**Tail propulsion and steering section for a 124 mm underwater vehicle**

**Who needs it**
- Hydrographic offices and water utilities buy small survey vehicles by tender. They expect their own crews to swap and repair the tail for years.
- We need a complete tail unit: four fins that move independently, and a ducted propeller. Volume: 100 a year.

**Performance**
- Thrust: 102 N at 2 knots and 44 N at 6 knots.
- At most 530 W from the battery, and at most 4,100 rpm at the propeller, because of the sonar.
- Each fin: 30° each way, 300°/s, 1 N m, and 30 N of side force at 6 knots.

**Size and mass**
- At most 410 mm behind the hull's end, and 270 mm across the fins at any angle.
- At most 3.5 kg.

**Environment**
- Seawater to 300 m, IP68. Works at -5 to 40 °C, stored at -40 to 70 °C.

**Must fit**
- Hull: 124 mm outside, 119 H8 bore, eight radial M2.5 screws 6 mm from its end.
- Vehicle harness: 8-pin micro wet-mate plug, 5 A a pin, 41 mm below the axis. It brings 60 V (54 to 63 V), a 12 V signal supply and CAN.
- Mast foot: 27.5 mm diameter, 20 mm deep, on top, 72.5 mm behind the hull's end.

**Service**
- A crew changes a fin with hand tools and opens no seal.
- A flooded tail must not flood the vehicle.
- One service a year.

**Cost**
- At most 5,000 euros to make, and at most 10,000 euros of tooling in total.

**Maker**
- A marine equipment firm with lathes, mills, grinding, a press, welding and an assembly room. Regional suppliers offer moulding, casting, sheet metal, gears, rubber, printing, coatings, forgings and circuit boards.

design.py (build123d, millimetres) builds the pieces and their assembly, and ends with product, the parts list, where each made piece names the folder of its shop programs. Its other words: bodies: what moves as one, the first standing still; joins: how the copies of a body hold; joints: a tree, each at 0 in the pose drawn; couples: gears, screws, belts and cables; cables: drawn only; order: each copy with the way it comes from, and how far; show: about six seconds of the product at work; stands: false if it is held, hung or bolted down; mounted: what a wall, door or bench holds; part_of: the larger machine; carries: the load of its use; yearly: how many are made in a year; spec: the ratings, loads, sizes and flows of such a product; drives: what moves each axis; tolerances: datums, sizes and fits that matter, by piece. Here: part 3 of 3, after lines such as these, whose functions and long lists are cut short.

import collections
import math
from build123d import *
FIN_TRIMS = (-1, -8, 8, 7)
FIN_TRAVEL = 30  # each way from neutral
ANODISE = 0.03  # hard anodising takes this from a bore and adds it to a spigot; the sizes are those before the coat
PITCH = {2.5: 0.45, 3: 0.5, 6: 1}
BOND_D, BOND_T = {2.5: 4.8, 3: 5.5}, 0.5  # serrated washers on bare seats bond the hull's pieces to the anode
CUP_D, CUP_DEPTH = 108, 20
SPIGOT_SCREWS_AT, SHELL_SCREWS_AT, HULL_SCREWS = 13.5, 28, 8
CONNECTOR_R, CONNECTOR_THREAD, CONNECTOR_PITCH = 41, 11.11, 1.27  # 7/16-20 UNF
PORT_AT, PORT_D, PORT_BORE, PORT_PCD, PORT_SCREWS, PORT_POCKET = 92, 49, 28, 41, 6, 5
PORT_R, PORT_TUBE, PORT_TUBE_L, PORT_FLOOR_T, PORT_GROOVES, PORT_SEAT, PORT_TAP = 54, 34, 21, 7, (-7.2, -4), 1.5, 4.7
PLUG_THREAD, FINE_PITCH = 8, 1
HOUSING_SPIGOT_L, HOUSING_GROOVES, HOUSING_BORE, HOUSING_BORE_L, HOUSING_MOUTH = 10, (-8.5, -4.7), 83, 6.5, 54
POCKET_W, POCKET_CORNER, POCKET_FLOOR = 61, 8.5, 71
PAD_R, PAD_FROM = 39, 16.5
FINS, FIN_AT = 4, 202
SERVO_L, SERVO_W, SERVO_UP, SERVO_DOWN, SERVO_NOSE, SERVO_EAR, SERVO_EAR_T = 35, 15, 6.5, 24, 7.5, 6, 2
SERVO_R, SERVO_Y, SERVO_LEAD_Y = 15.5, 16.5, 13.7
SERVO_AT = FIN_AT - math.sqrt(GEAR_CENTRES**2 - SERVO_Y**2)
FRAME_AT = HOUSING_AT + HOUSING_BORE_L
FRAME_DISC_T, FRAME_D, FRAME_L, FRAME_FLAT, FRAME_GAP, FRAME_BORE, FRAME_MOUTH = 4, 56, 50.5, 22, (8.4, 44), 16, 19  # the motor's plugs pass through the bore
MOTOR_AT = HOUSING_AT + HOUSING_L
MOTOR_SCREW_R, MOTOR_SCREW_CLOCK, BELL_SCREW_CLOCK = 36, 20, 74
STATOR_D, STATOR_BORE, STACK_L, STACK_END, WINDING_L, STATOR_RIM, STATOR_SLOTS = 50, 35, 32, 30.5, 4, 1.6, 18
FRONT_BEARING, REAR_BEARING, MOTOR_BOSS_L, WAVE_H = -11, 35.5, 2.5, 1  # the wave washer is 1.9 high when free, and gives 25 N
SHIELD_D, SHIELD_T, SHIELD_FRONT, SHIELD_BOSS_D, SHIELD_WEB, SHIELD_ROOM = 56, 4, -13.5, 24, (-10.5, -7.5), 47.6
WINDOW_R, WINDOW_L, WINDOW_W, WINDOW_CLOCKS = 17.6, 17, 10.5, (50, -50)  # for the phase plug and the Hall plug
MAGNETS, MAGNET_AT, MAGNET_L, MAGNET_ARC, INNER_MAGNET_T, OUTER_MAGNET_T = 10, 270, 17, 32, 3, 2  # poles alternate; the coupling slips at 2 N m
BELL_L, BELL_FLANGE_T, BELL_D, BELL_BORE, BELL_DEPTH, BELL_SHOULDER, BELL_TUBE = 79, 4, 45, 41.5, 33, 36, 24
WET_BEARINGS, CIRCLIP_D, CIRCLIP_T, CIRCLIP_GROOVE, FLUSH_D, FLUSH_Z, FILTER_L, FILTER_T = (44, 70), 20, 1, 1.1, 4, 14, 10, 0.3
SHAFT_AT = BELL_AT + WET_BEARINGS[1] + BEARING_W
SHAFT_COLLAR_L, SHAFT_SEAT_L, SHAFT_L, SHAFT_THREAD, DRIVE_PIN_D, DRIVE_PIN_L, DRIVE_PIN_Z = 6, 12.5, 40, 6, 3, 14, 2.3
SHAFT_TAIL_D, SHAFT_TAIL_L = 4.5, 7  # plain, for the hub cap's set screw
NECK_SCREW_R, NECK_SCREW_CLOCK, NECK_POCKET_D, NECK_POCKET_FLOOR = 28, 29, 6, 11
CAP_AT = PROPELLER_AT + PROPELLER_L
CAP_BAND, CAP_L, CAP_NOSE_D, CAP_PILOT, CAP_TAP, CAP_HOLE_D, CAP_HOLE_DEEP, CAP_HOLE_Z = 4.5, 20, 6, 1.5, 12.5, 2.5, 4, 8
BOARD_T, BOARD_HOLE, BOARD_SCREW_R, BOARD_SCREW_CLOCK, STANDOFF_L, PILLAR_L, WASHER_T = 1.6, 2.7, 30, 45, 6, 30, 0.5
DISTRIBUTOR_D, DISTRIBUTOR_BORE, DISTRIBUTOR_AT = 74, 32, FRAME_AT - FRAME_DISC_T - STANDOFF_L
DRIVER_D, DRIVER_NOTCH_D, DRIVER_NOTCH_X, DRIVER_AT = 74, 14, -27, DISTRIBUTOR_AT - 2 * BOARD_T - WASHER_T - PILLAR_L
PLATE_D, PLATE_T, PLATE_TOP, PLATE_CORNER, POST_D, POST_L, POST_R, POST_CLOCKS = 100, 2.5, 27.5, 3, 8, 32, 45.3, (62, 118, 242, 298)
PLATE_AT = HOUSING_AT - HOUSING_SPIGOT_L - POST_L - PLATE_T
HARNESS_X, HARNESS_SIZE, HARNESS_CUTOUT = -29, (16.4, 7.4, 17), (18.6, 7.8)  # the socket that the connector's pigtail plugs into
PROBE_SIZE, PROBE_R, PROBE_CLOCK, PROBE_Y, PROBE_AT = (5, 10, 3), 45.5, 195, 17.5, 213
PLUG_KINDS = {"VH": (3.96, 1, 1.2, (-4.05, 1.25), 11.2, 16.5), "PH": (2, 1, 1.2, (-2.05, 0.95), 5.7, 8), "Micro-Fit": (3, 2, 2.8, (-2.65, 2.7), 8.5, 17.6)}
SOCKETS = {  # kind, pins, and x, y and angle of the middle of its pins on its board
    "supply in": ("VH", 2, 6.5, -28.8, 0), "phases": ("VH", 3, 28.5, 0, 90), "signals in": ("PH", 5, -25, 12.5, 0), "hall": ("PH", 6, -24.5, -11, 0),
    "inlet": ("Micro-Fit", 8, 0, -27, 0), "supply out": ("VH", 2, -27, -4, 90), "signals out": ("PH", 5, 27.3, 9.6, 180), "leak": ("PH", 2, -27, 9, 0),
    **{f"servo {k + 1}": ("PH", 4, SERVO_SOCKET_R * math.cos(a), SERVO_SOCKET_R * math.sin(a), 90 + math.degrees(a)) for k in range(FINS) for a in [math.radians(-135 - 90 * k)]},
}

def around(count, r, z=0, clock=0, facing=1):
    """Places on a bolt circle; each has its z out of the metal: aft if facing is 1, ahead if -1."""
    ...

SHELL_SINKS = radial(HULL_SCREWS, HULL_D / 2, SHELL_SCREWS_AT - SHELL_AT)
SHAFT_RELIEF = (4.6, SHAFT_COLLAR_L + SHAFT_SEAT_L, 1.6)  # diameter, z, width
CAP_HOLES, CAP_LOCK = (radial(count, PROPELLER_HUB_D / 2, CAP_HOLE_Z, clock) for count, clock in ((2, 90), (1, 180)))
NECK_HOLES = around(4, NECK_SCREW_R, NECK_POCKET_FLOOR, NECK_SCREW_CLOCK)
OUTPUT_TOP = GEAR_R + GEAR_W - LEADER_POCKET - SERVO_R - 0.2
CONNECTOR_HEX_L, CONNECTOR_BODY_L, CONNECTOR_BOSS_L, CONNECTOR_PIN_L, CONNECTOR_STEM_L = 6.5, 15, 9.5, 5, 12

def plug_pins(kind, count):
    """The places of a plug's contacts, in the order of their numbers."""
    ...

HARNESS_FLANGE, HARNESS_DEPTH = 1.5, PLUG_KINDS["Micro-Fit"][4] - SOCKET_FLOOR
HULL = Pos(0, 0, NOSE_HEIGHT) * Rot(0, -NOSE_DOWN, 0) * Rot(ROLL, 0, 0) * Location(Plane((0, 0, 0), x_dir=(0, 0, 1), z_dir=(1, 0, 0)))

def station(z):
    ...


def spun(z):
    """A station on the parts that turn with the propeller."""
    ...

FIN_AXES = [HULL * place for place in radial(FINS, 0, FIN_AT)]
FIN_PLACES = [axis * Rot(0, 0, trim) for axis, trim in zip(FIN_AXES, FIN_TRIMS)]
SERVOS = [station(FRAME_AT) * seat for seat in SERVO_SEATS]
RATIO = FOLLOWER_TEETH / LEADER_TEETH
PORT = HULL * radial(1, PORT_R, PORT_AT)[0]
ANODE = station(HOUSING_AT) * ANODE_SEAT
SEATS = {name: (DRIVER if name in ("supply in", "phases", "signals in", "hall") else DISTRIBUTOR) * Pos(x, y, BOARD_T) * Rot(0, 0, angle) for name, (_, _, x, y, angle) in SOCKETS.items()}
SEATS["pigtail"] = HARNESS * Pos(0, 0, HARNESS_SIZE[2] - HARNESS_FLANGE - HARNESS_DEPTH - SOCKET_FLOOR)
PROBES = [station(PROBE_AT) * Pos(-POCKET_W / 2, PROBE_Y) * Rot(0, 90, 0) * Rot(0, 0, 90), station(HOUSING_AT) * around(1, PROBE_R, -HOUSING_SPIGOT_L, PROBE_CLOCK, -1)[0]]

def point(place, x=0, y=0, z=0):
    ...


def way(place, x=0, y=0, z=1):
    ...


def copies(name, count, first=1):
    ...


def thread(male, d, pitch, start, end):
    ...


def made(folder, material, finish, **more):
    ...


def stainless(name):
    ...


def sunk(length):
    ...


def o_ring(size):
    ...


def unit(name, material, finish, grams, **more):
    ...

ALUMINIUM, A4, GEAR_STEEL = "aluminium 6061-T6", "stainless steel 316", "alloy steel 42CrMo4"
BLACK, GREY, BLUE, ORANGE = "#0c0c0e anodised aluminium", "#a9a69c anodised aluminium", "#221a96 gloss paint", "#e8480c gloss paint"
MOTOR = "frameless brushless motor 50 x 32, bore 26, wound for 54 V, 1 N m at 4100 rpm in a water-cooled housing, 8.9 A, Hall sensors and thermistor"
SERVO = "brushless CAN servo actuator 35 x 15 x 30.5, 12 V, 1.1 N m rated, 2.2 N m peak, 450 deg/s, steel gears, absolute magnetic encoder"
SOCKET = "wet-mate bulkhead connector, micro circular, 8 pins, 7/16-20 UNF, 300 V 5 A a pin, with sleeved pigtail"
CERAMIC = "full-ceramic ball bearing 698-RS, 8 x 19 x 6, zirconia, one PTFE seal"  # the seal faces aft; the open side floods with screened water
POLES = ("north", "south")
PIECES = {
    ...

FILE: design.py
    "Port flange": made("port_flange", ALUMINIUM, GREY),
    "Steering housing": made("steering_housing", ALUMINIUM, GREY),
    "Heat plate": made("heat_plate", "aluminium 5052-H32", "aluminium"),
    "Servo frame": made("servo_frame", ALUMINIUM, GREY),
    "Leader gear": made("leader_gear", GEAR_STEEL, "blackened steel"),
    "Follower gear": made("follower_gear", GEAR_STEEL, "blackened steel"),
    "Seal cartridge": made("seal_cartridge", ALUMINIUM, BLACK),
    "Fin shaft": made("fin_shaft", A4, "stainless steel"),  # shafts and forks are cut from bright drawn bar, with a proof stress of 380 MPa
    "Root fork": made("root_fork", A4, "stainless steel"),
    "Fin": made("fin", "PA12", ORANGE),
    "Motor housing": made("motor_housing", ALUMINIUM, BLACK),
    "End shield": made("end_shield", ALUMINIUM, "aluminium"),
    "Motor shaft": made("motor_shaft", GEAR_STEEL, "bright steel"),
    "Magnet hub": made("magnet_hub", "free-cutting steel 11SMnPb30", "nickel"),
    "Barrier cup": made("barrier_cup", "titanium grade 2", "titanium"),
    "Rotor jacket": made("rotor_jacket", A4, "stainless steel"),
    "Rotor yoke": made("rotor_yoke", "mild steel S235", "blackened steel"),
    "Rotor liner": made("rotor_liner", A4, "stainless steel"),
    "Bearing bell": made("bearing_bell", ALUMINIUM, BLACK),
    "Bearing spacer": made("bearing_spacer", A4, "stainless steel"),
    "Propeller shaft": made("propeller_shaft", A4, "stainless steel", threads=[thread(True, SHAFT_THREAD, PITCH[SHAFT_THREAD], SHAFT_L - SHAFT_TAIL_L, sum(SHAFT_RELIEF[1:]))]),
    "Propeller": made("propeller", "titanium grade 2", "titanium"),
    "Hub cap": made("hub_cap", "titanium grade 2", "titanium", threads=[thread(False, SHAFT_THREAD, PITCH[SHAFT_THREAD], -CAP_PILOT, CAP_TAP - CAP_PILOT)]),
    "Cone": made("cone", "PA12", BLUE),
    "Neck and duct": made("neck", "PA12", BLUE),
    "Driver board": made("driver_board", "FR4", "green"),
    "Distribution board": made("distribution_board", "FR4", "green"),
    "Motor stator": unit(MOTOR, "laminated silicon steel", "steel", 196),  # with the copper in its slots
    "Motor windings": unit(MOTOR, "copper, potted", "copper", 34),
    "Motor Hall sensors": unit(MOTOR, "glass-epoxy board", "green", 2),
    "Motor rotor": unit(MOTOR, "steel ring with neodymium magnets", "nickel", 98),
    "Servo case": unit(SERVO, "aluminium", "#b3261e anodised aluminium", 45),
    "Servo output": unit(SERVO, "steel", "bright steel", 2, threads=[thread(False, 2.5, PITCH[2.5], OUTPUT_TOP, OUTPUT_TOP - 6)]),
    **{f"{ring} magnet {pole}": unit(f"neodymium arc magnet N42SH, {size} x {MAGNET_L}, {MAGNET_ARC} degrees, radial, {pole} pole on the outer face, marked", "neodymium, nickel plated", "nickel", grams)
       for ring, size, grams in (("Inner", "18.75 bore x 3", 2.3), ("Outer", "30.15 bore x 2", 2.3)) for pole in POLES},
    "Motor bearing outer ring": {"bought": "BEARING 698"},
    "Motor bearing inner ring": {"bought": "BEARING 698"},
    "Wet bearing outer ring": unit(CERAMIC, "zirconia ceramic", "white ceramic", 4),
    "Wet bearing inner ring": unit(CERAMIC, "zirconia ceramic", "white ceramic", 1.8),
    "Wave washer": unit("wave spring washer for bearing 626, 18.6 x 15.3 x 0.25, 25 N", "spring steel", "bright steel", 0.17, flexible=True),
    "Bearing circlip": unit("bore circlip DIN 472 19 x 1, groove 20 x 1.1, A4", A4, "stainless steel", 0.8, flexible=True),
    "Fin bush": unit("flanged plain bush 8 x 10 x 5, flange 15, plastic, for use under water, bore E10 once pressed in", "acetal (POM)", "dark grey plastic", 0.34),
    "Filter mesh": unit("filter sleeve 45 x 10, polyester mesh 0.15", "PET", "white plastic", 0.2),
    "Vent mesh": unit("filter sleeve 24 x 10, polyester mesh 0.15", "PET", "white plastic", 0.1),
    "Anode": unit("sacrificial zinc rod anode 16 x 16, counterbored for M2.5", "zinc", "zinc", 21),  # on a bare seat; looked at after each dive, and renewed each year
    **{name: unit(f"serrated safety washer M{d:g}, {BOND_D[d]:g} outside, ribbed on both faces, A4", A4, "stainless steel", 0.02 * d)
       for name, d in (("Bonding washer", 3), ("Port bonding washer", 2.5))},
    "Connector body": unit(SOCKET, "naval brass", "brass", 22, threads=[thread(True, CONNECTOR_THREAD, CONNECTOR_PITCH, 0, -CONNECTOR_STEM_L)]),
    "Connector insert": unit(SOCKET, "moulded chloroprene", "black rubber", 3),
    "Connector pins": unit(SOCKET, "brass, gold plated", "gold", 1.7),
    "Vacuum plug": unit("vacuum test plug M8 x 1, hexagon socket 4, A4", A4, "stainless steel", 7, threads=[thread(True, PLUG_THREAD, FINE_PITCH, 0, -PORT_FLOOR_T)]),
    "Leak probe": unit("leak sensor probe, sponge tip, self-adhesive, 2 leads", "glass-epoxy with sponge", "blue plastic", 0.3),
    "Harness plug": unit("crimp plug Molex Micro-Fit 3.0, 8 pins, 5 A a pin, latching", "PA6", "black plastic", 2),
    "Harness socket": unit("crimp panel socket Molex Micro-Fit 3.0, 8 pins, 5 A a pin, snap-in ears", "PA6", "black plastic", 2.5),
    "Supply plug": unit("crimp plug JST VHR-2N, 10 A, latching", "PA6", "white plastic", 1),
    "Phase plug": unit("crimp plug JST VHR-3N, 10 A, latching", "PA6", "white plastic", 1.5),
    **{name: unit(f"crimp plug JST PHR-{pins}, 2 A, keyed", "PA6", "white plastic", 0.06 * pins + 0.03) for name, pins in (("Signal plug", 5), ("Hall plug", 6), ("Probe plug", 2), ("Servo plug", 4))},
    "Thermal pad": unit("thermal pad, self-adhesive silicone gap filler 18 x 36 x 6, 6 W/mK", "silicone", "grey rubber", 12),
    "Converter pad": unit("thermal pad, self-adhesive silicone gap filler 30 x 12 x 7, 6 W/mK", "silicone", "grey rubber", 7.6),
    "Plate post": unit("aluminium round spacer M3 x 32, plain, outside 8", "aluminium", "plain aluminium", 3.6),
    **{name: unit(f"male-female hexagon standoff M2.5 x {length} + 6, 5 across flats, brass", "brass", "brass", grams,
                  threads=[thread(True, 2.5, PITCH[2.5], -0.675, -6), thread(False, 2.5, PITCH[2.5], length, length - 4.6)])
       for name, length, grams in (("Standoff", STANDOFF_L, 1.15), ("Pillar", PILLAR_L, 5.6))},
    # The rings in piston grooves are stretched by 2 to 4 %
    "Spigot O-ring": o_ring("112x1.8"),
    "Shell O-ring": o_ring("112x1.8"),
    "Housing O-ring": o_ring("95x1.8"),
    "Port O-ring": o_ring("31x1.5"),
    "Cartridge O-ring": o_ring("24x1.5"),
    "Motor O-ring": o_ring("56x2"),
    "Cup O-ring": o_ring("26x2"),
    "Fitting O-ring": o_ring("11.5x1.5"),
    "Plug O-ring": o_ring("8x1.5"),
    "Shaft O-ring": o_ring("8x1.5"),
    **{name: unit("grooved pin ISO 8745 3 x 8, grooved over half its length, A4", A4, "stainless steel", 0.44) for name in ("Frame dowel", "Stop pin")},
    "Drive pin": unit("grooved pin ISO 8742 3 x 14, grooved in its middle third, A4", A4, "stainless steel", 0.78),
    "Hub pin": unit("slotted spring pin ISO 8752 2 x 20, heavy duty, 2.82 kN", "spring steel", "oiled spring steel", 0.3, flexible=True),
    "Cap set screw": stainless("ISO4026 M3x10"),
    "Propeller nut": stainless("ISO7040 M6"),
    **{name: stainless("ISO7089 M2.5") for name in ("Leader washer", "Pillar washer")},
    **{name: unit("large washer ISO7093 M3, 9 x 0.8, A4", A4, "stainless steel", 0.35) for name in ("Follower washer", "Rotor washer")},
    # Every screw is set with medium thread lock; the anode guards the bare threads that the sea reaches.
    # Its current passes the bonding washers and the shell screws' bare countersinks: under 1 ohm from the anode to each piece of the hull, measured on every unit
    "Shell screw": sunk(8),
    "Fin screw": sunk(10),
    **{name: stainless("ISO7380 M2.5x5") for name in ("Driver screw", "Leader screw")},
    **{name: stainless("ISO7380 M3x8") for name in ("Follower screw", "Rotor screw")},
    "Port screw": stainless("ISO4762 M2.5x6"),
    **{name: stainless("ISO4762 M2.5x8") for name in ("Servo screw", "Cartridge screw", "Anode screw")},
    "Fork screw": unit("socket cap screw M3 x 10, small head 4.5 x 3, hexagon socket 2, A4-70", A4, "stainless steel", 0.85, threads=[thread(True, 3, PITCH[3], 0, -10)]),
    **{name: stainless("ISO4762 M3x10") for name in ("Frame screw", "Motor screw")},
    **{name: stainless("ISO4762 M3x12") for name in ("Housing screw", "Bell screw")},
    "Plate screw": stainless("ISO4762 M3x40"),
    "Cone screw": stainless("ISO4762 M3x16"),
    "Neck screw": stainless("ISO4762 M3x20"),
}

AFT, AHEAD = way(HULL), way(HULL, z=-1)
NUMBERS = range(1, FINS + 1)
OUTWARD = {k: way(axis) for k, axis in zip(NUMBERS, FIN_AXES)}
INWARD = {k: way(axis, z=-1) for k, axis in zip(NUMBERS, FIN_AXES)}
INNER_MAGNETS, OUTER_MAGNETS = ([f"{ring} magnet {POLES[k % 2]}-{k // 2 + 1}" for k in range(MAGNETS)] for ring in ("Inner", "Outer"))  # in their order round the ring


def put(names, direction, travel):
    return {"put": [names] if isinstance(names, str) else names, "from": direction, "travel": travel}


def stretch(name):
    """An O-ring is opened over its spigot or folded into its gland."""
    return {"put": [name], "in_place": "opened"}


def group(name, *steps):
    return {"group": name, "steps": [{"put": [steps[0]]}, *steps[1:]]}


def bearing(kind, k):
    return [f"{kind} bearing outer ring-{k}", f"{kind} bearing inner ring-{k}"]


def magnets(names, outward):
    places = around(MAGNETS, 0, 0, MAGNET_ARC / 2)
    return [put(name, way(spun(0) * place, outward, 0, 0), 8) for name, place in zip(names, places)]

THRUSTER = [
    group("rotor", "Motor shaft-1", put("Motor rotor-1", AHEAD, 40), put(bearing("Motor", 1), AHEAD, 10), put(bearing("Motor", 2), AFT, 30)),
    group("inner magnets", "Magnet hub-1", *magnets(INNER_MAGNETS, 1)),
    group("yoke", "Rotor yoke-1", *(put(name, AHEAD, 25) for name in OUTER_MAGNETS)),
    group("wet rotor", "Rotor liner-1", put("@yoke", AHEAD, 30), put("Rotor jacket-1", AHEAD, 30)),
    group("bell", "Bearing bell-1", put("Filter mesh-1", AFT, 75), put("Vent mesh-1", AFT, 35), put(bearing("Wet", 1), AFT, 40), put("Bearing spacer-1", AFT, 35), put(bearing("Wet", 2), AFT, 15),
          put("Bearing circlip-1", AFT, 8), put("Propeller shaft-1", AFT, 55), put("@wet rotor", AHEAD, 50), put("Rotor washer-1", AHEAD, 35), put("Rotor screw-1", AHEAD, 45)),
    group("thruster", "Motor housing-1", put(["Motor stator-1", "Motor windings-1", "Motor Hall sensors-1"], AHEAD, 40), put("@rotor", AHEAD, 75),
          put("Wave washer-1", AHEAD, 10), put("End shield-1", AHEAD, 20), put("@inner magnets", AFT, 25), put("Hub pin-1", way(spun(0), 1, 0, 0), 25),
          put("Cup O-ring-1", AFT, 35), put("Barrier cup-1", AFT, 35), put("@bell", AFT, 35), put(copies("Bell screw", 4), AFT, 15), put("Motor O-ring-1", AHEAD, 10)),
]
CORE = [group("servo core", "Servo frame-1", *(step for k in NUMBERS for step in (
    put([f"Servo case-{k}", f"Servo output-{k}"], way(SERVOS[k - 1], 0, -1, 0), 35), put(copies("Servo screw", 2, 2 * k - 1), OUTWARD[k], 12))),
    *(put(f"Leader {name}-{k}", OUTWARD[k], 10) for k in NUMBERS for name in ("gear", "washer", "screw")))]
# Each follower gear slides into mesh along its teeth, with the servo centred and the fork's slot square to the hull
FIN_SHAFTS = [step for k in NUMBERS for step in (
    group(f"cartridge {k}", f"Seal cartridge-{k}", *map(stretch, [*copies("Shaft O-ring", 2, 2 * k - 1), f"Cartridge O-ring-{k}"]),
          put(f"Fin bush-{2 * k - 1}", INWARD[k], 6), put(f"Fin bush-{2 * k}", OUTWARD[k], 6), put(f"Stop pin-{k}", INWARD[k], 8), put(f"Fin shaft-{k}", OUTWARD[k], 25),
          put(f"Follower gear-{k}", INWARD[k], 8), put(f"Follower washer-{k}", INWARD[k], 5), put(f"Follower screw-{k}", INWARD[k], 10)),
    put(f"@cartridge {k}", OUTWARD[k], 25), put(copies("Cartridge screw", 3, 3 * k - 2), OUTWARD[k], 12))]
# Every lead is fitted with its plug on: the motor's pass the shield's windows and the frame's bore, the servos' lie in the frame's slots
BOARDS = [
    put("Leak probe-2", AHEAD, 10), put(copies("Standoff", 4), AHEAD, 30), group("distributor", "Distribution board-1", put("Converter pad-1", AFT, 5)),
    put("@distributor", AHEAD, 20), put(copies("Pillar washer", 4), AHEAD, 15), put(copies("Pillar", 4), AHEAD, 15),
    put(["Supply plug-2", "Signal plug-2", "Probe plug-1", *copies("Servo plug", FINS)], AHEAD, 20),
    group("driver", "Driver board-1", put("Thermal pad-1", AHEAD, 5), put(["Supply plug-1", "Signal plug-1", "Phase plug-1", "Hall plug-1"], AFT, 15)),
    put("@driver", AHEAD, 15), put(copies("Driver screw", 4), AHEAD, 8),
    group("plate", "Heat plate-1", put("Harness socket-1", AFT, 20)), put(copies("Plate post", 4), AHEAD, 35), put("@plate", AHEAD, 10), put(copies("Plate screw", 4), AHEAD, 45),
    {"put": ["Harness plug-1"], "path": [[v * 9 for v in AHEAD], [v * 30 for v in way(HULL, 0, 1, 0)]]},
]
# The shell goes on with nothing tied to it. The pigtail is plugged in through its mouth, and coils in the empty bay as the bulkhead closes
CLOSING = [
    group("port", "Port flange-1", *map(stretch, copies("Port O-ring", 2)), put("Plug O-ring-1", way(PORT), 25), put("Vacuum plug-1", way(PORT), 32)),
    group("shell", "Shell-1", put("@port", way(PORT), 35), *(put(copies(f"Port {name}", PORT_SCREWS), way(PORT), 18) for name in ("bonding washer", "screw"))),
    *map(stretch, copies("Housing O-ring", 2)), put("@shell", AHEAD, 75), put(copies("Bonding washer", 4), AFT, 10), put(copies("Housing screw", 4), AFT, 20),
    group("bulkhead", "Bulkhead-1", *map(stretch, copies("Spigot O-ring", 2) + copies("Shell O-ring", 2)), put("Fitting O-ring-1", AHEAD, 25),
          put([f"Connector {part}-1" for part in ("body", "insert", "pins")], AHEAD, 35)),
    put("Harness plug-2", AHEAD, 80), put("@bulkhead", AHEAD, 25), *(put(name, way(HULL * place), 12) for name, place in zip(copies("Shell screw", HULL_SCREWS), SHELL_SINKS)),
]
TAIL = [
    put("Cone-1", AFT, 230), put(copies("Cone screw", 4), AFT, 45), put("Anode-1", way(ANODE), 25), put("Anode screw-1", way(ANODE), 25),
    *(step for k in NUMBERS for step in (put(f"Root fork-{k}", OUTWARD[k], 12), put(f"Fork screw-{k}", OUTWARD[k], 30), put(f"Fin-{k}", OUTWARD[k], 25),
                                         put(copies("Fin screw", 2, 2 * k - 1), way(FIN_PLACES[k - 1], 0, -1, 0), 14))),
    put("Neck and duct-1", AFT, 120),
    *({"put": [name], "path": [[v * 42 for v in AFT], [v * 40 for v in way(HULL * place, 1, 0, 0)]]} for name, place in zip(copies("Neck screw", 4), NECK_HOLES)),
    put("Drive pin-1", way(spun(0), 1, 0, 0), 15), put("Propeller-1", AFT, 40), put("Propeller nut-1", AFT, 25), put("Hub cap-1", AFT, 18),
    put("Cap set screw-1", way(spun(CAP_AT) * CAP_LOCK[0]), 15),
]


def cable(d, finish, *corners):
    """Runs straight from corner to corner, given on the hull's axes, and round each corner by a bend of 3.2 diameters."""
    corners = [Vector(corner) for corner in corners]
    marks = [(corners[0], corners[1] - corners[0])]
    for last, here, ahead in zip(corners, corners[1:], corners[2:]):
        before, after = (here - last).normalized(), (ahead - here).normalized()
        half, r = math.radians(before.get_angle(after)) / 2, 3.2 * d
        start, crown = here - before * r * math.tan(half), here + (after - before).normalized() * r * (1 / math.cos(half) - 1)
        marks += [(start, before)] * ((start - marks[-1][0]).dot(before) > 0.5) + [(crown, before + after), (here + after * r * math.tan(half), after)]
    marks += [(corners[-1], marks[-1][1])] * ((corners[-1] - marks[-1][0]).length > 0.2)
    return {"d": d, "finish": finish, "through": [["hull", point(HULL, *place), way(HULL, *heading)] for place, heading in marks]}


def lead_out(name, pins, level):
    """Two corners: where a lead leaves its plug, amid the pins that it serves, and where it turns at a station."""
    kind, count = SOCKETS[name][:2]
    places = [Vector(plug_pins(kind, count)[pin - 1]) for pin in pins or range(1, count + 1)]
    mouth = (HULL.inverse() * SEATS[name] * Pos(sum(places, Vector()) / len(places)) * Pos(0, 0, PLUG_KINDS[kind][-1] - 0.3)).position
    return [tuple(mouth), (mouth.X, mouth.Y, level)]


def lead_in(name, pins, level):
    return lead_out(name, pins, level)[::-1]


def on_hull(place, x=0, y=0, z=0):
    return tuple((HULL.inverse() * place * Pos(x, y, z)).position)


def harness_core(pin, finish):
    """From the harness socket through the driver's notch to the inlet; each row of pins keeps its own level."""
    end = lead_in("inlet", [pin], DRIVER_AT + (8 if pin <= 4 else 6.2))
    start = (HARNESS_X + (-1.5 if pin <= 4 else 1.5), -end[0][0])
    return cable(1.4, f"{finish} plastic", (*start, PLATE_AT + PLATE_T + HARNESS_FLANGE - 0.3), (*start, end[0][2]), (end[0][0], start[1], end[0][2]), *end)


def motor_lead(d, finish, start, bore, window, end):
    """Through the middle of the servo frame, and out to a window in the end shield."""
    turn = FRAME_AT + FRAME_L + 2.5
    return cable(d, finish, *start, (*bore, start[-1][2]), (*bore, turn), (*window, turn), (*window, end))


def in_window(k, r, side=0):
    return tuple((around(1, r, 0, WINDOW_CLOCKS[k])[0] * Pos(0, side)).position)[:2]


WINDINGS_AT, SERVO_FRONT = MOTOR_AT + STACK_END - STACK_L - WINDING_L, SERVO_AT + SERVO_NOSE - SERVO_L
SERVO_EXITS = [tuple(place.position)[:2] for place in around(FINS, SERVO_LEAD_Y, 0, 90)]
POWER_LEVEL, SIGNAL_LEVEL, PROBE_LEVEL, CROSSING = (DRIVER_AT + z for z in (23.6, 17.4, 20.1, 10))
POCKET_LEAD, BOARD_EDGE = PROBE_SIZE[2] / 2 - POCKET_W / 2, -(DISTRIBUTOR_D + HOUSING_BORE) / 4


def probe_leads(pin, finish, side):
    """One lead of each leak probe; the two are crimped into one contact of the plug."""
    end, top = lead_in("leak", [pin], PROBE_LEVEL), on_hull(PROBES[1], y=-side, z=PROBE_SIZE[2] - 0.3)
    from_pocket = [(POCKET_LEAD, PROBE_Y + side, PROBE_AT - PROBE_SIZE[1] / 2 + 0.3), (POCKET_LEAD, PROBE_Y + side, 174), (POCKET_LEAD, side, 160),
                   (POCKET_LEAD, side, DISTRIBUTOR_AT + 3), (BOARD_EDGE, side, DISTRIBUTOR_AT + 3), (BOARD_EDGE, side, PROBE_LEVEL)]
    return [cable(0.8, finish, *start, *end) for start in (from_pocket, [top, (*top[:2], PROBE_LEVEL)])]


# Rails: 60 V (54 to 63 V) from the vehicle, on two pairs of the connector's 5 A pins; its fuse and main switch are in the vehicle
#        The bridge's limit of 480 W and the servos' 50 W make 530 W, which is 9.8 A at 54 V
#        12 V for the servos, 4 A at most, from the synchronous converter on the distribution board
#        12 V 210 mA for the signals, from the vehicle; it keeps the driver's controller and CAN alive while the 60 V is off
# Thruster motor, 8.9 A rated: the driver's bridge, by the supply pair and three phase leads of 1.3 mm2; the controller holds the bridge to 480 W, and its shunt limits the phases to 9.3 A
#        The propeller is never braked into the rail: above 67 V the controller's comparator opens the bridge, and the rotors coast
# Hall sensors and winding thermistor: the driver's inputs, by the Hall lead
# Four servos, limited to their rated 1 A, each with its own driver and encoder: 12 V and CAN by the servo leads
# Two leak probes in parallel: the driver's input, by the probe leads and the signal lead. If CAN is silent for 0.5 s the motor stops and the fins centre
CABLES = [
    cable(5, "black plastic", (-CONNECTOR_R, 0, CUP_DEPTH + CONNECTOR_STEM_L - 0.3), (-CONNECTOR_R, 0, 50), (-22, -40, 52), (24, -30, 55), (26, 20, 58), (-12, 42, 61), (HARNESS_X, 0, 64),
          on_hull(SEATS["pigtail"], z=PLUG_KINDS["Micro-Fit"][-1] - 0.3)),
    *(harness_core(pin, finish) for pin, finish in enumerate(("red", "red", "orange", "yellow", "black", "black", "brown", "blue"), 1)),
    *(cable(1.8, finish, *lead_out("supply out", [out], CROSSING), (-9.5 + side, -1 + side, CROSSING), (-8.5 + side, -19 + side, POWER_LEVEL), *lead_in("supply in", [into], POWER_LEVEL))
      for finish, out, into, side in (("red plastic", 1, 2, 1.4), ("black plastic", 2, 1, -1.4))),
    cable(2, "grey plastic", *lead_out("signals out", None, SIGNAL_LEVEL), *lead_in("signals in", None, SIGNAL_LEVEL)),
    *(motor_lead(1.8, finish, [*lead_out("phases", [pin], POWER_LEVEL), (15, y - 6, POWER_LEVEL)], (3, y + 1.5), in_window(0, 20.5, y), WINDINGS_AT + 0.3)
      for finish, pin, y in (("blue plastic", 1, -2.4), ("green plastic", 2, 0), ("yellow plastic", 3, 2.4))),
    motor_lead(2, "grey plastic", lead_out("hall", None, PROBE_LEVEL + 0.7), (-1, -3.3), in_window(1, 20), WINDINGS_AT - 0.9),
    *(cable(2.2, "black plastic", (*exit, SERVO_FRONT + 0.3), (*exit, SIGNAL_LEVEL - 0.6), *lead_in(f"servo {k}", None, SIGNAL_LEVEL - 0.6)) for k, exit in zip(NUMBERS, SERVO_EXITS)),
    *probe_leads(1, "white plastic", -1.8), *probe_leads(2, "black plastic", 1.8),
]

product = {
    "name": "AUV tail power section, 124 mm",
    "yearly": 100,
    "part_of": "autonomous underwater vehicle",
    "stands": False,
    "mounted": ["Bulkhead-1"],  # its spigot is screwed into the vehicle's hull
    "pieces": PIECES,
    "bodies": {
        "hull": ["Steering housing-1"],
        **{f"fin {k}": [f"{name}-{k}" for name in ("Fin", "Root fork", "Fork screw", "Fin shaft", "Follower gear", "Follower washer", "Follower screw")]
           + copies("Fin screw", 2, 2 * k - 1) for k in NUMBERS},
        **{f"servo {k}": [f"{name}-{k}" for name in ("Servo output", "Leader gear", "Leader washer", "Leader screw")] for k in NUMBERS},
        "propeller": ["Propeller shaft-1", "Propeller-1", "Drive pin-1", "Propeller nut-1", "Hub cap-1", "Cap set screw-1", "Rotor jacket-1", "Rotor yoke-1", "Rotor liner-1",
                      "Rotor washer-1", "Rotor screw-1", "Bearing spacer-1", *OUTER_MAGNETS, *copies("Wet bearing inner ring", 2),
                      "Motor shaft-1", "Motor rotor-1", "Magnet hub-1", "Hub pin-1", *INNER_MAGNETS, *copies("Motor bearing inner ring", 2)],
    },
    "joins": [
        ["Motor stator-1", "Motor housing-1", "glue"], ["Motor rotor-1", "Motor shaft-1", "glue"], ["End shield-1", "Motor housing-1", "glue"],
        *([name, "Motor shaft-1", "press"] for name in copies("Motor bearing inner ring", 2)),
        ["Hub pin-1", "Motor shaft-1", "press"], ["Drive pin-1", "Propeller shaft-1", "press"], ["Frame dowel-1", "Steering housing-1", "press"],
        *([name, "Magnet hub-1", "glue"] for name in INNER_MAGNETS), *([name, "Rotor yoke-1", "glue"] for name in OUTER_MAGNETS),
        ["Rotor yoke-1", "Rotor jacket-1", "glue"], ["Rotor liner-1", "Rotor jacket-1", "weld"], *([f"{name} mesh-1", "Bearing bell-1", "glue"] for name in ("Filter", "Vent")),
        *([f"Fin bush-{n}", f"Seal cartridge-{k}", "press"] for k in NUMBERS for n in (2 * k - 1, 2 * k)),
        *([f"Stop pin-{k}", f"Seal cartridge-{k}", "press"] for k in NUMBERS),
        *([f"Follower gear-{k}", f"Fin shaft-{k}", "glue"] for k in NUMBERS),  # a releasable retaining compound fills the play of the flats
        *([name, "Steering housing-1", "glue"] for name in copies("Leak probe", 2)), ["Thermal pad-1", "Driver board-1", "glue"],
        ["Converter pad-1", "Distribution board-1", "glue"], ["Harness socket-1", "Heat plate-1", "snap"],
    ],
    "joints": [
        *({"name": f"fin {k}", "type": "hinge", "on": "hull", "moves": f"fin {k}", "at": point(place, z=PAD_R), "axis": OUTWARD[k], "range": [-FIN_TRAVEL - trim, FIN_TRAVEL - trim]}
          for k, place, trim in zip(NUMBERS, FIN_AXES, FIN_TRIMS)),
        *({"name": f"servo {k}", "type": "hinge", "on": "hull", "moves": f"servo {k}", "at": point(place, z=SERVO_UP), "axis": OUTWARD[k]} for k, place in zip(NUMBERS, SERVOS)),
        {"name": "propeller", "type": "hinge", "on": "hull", "moves": "propeller", "at": point(station(SHAFT_AT)), "axis": AHEAD},
    ],
    "couples": [{"follows": f"servo {k}", "drive": f"fin {k}", "ratio": -RATIO, "between": [f"Leader gear-{k}", f"Follower gear-{k}"]} for k in NUMBERS],
    "drives": [
        *({"joint": f"fin {k}", "by": [f"Servo case-{k}", f"Servo output-{k}"], "rated": 1, "peak": 1.3, "speed": 300} for k in NUMBERS),  # the peaks are those of the current limits
        {"joint": "propeller", "by": ["Motor stator-1", "Motor rotor-1"], "rated": 1, "peak": 1.05, "speed": 24600},
    ],
    "cables": CABLES,
    "order": [
        {"put": ["Steering housing-1"]}, put("Frame dowel-1", AHEAD, 30), {"put": ["Leak probe-1"], "path": [[v * 20 for v in way(HULL, 1, 0, 0)], [v * 20 for v in AFT]]},
        *CORE, put("@servo core", AHEAD, 70), put(copies("Frame screw", 4), AHEAD, 30), *FIN_SHAFTS,
        *THRUSTER, put("@thruster", AFT, 20), put(copies("Bonding washer", 4, 5), AFT, 10), put(copies("Motor screw", 4), AFT, 15), *BOARDS, *CLOSING, *TAIL,
    ],
    "show": [
        {"move": {"propeller": 360}, "seconds": 1},
        {"move": {"propeller": 1080, "fin 1": 25, "fin 3": -33}, "seconds": 1, "steady": True},
        {"move": {"propeller": 1800, "fin 1": -25, "fin 3": 17}, "seconds": 1, "steady": True},
        {"move": {"propeller": 2520, "fin 1": 0, "fin 3": 0, "fin 2": 33, "fin 4": -32}, "seconds": 1, "steady": True},
        {"move": {"propeller": 3240, "fin 2": -17, "fin 4": 18}, "seconds": 1, "steady": True},
        {"move": {"propeller": 3600, "fin 2": 0, "fin 4": 0}, "seconds": 1},
    ],
    "tolerances": {
        "Motor housing": {"datums": [[MOTOR_SCREW_R, 0, 0], [SHIELD_D / 2, 0, 3]], "features": [{"at": [0, 0, REAR_BEARING + 3], "size": "H7", "ra": 0.8}]},
        "End shield": {"datums": [[SHIELD_D / 2 - 1, 0, SHIELD_T], [SHIELD_D / 2, 0, 2]], "features": [{"at": [0, 0, FRONT_BEARING + 1.5], "size": "H7", "ra": 0.8}]},
        "Bearing bell": {"datums": [[NECK_SCREW_R, 0, 0], [(BELL_BORE + ANODISE) / 2, 0, 3]], "features": [{"at": [0, 0, WET_BEARINGS[0] + 3], "size": "H7", "ra": 0.8}]},
    },
    "carries": [{"on": ["Propeller-1"], "newtons": 102, "way": AHEAD}],  # thrust at 2 knots
    # The thruster draws 300 W at 6 knots, and 480 W for its full thrust at 2 knots; the servos add 50 W at their rated load
    "spec": {"grams": 3500, "volts": 60, "watts": 530, "ip": 68, "depth_m": 300, "celsius": [-40, 70], "rpm": 4100,  # it is stored over this range, and works from -5 to 40 C
             "loads": [*({"on": f"Fin-{k}", "newtons": 30, "way": way(place, 0, 1, 0), "at": point(place, -20, 0, 85)} for k, place in zip(NUMBERS, FIN_PLACES)),  # lift at 6 knots
                       {"joint": "propeller", "newton_metres": 2}]},  # fouled, until the coupling slips
}
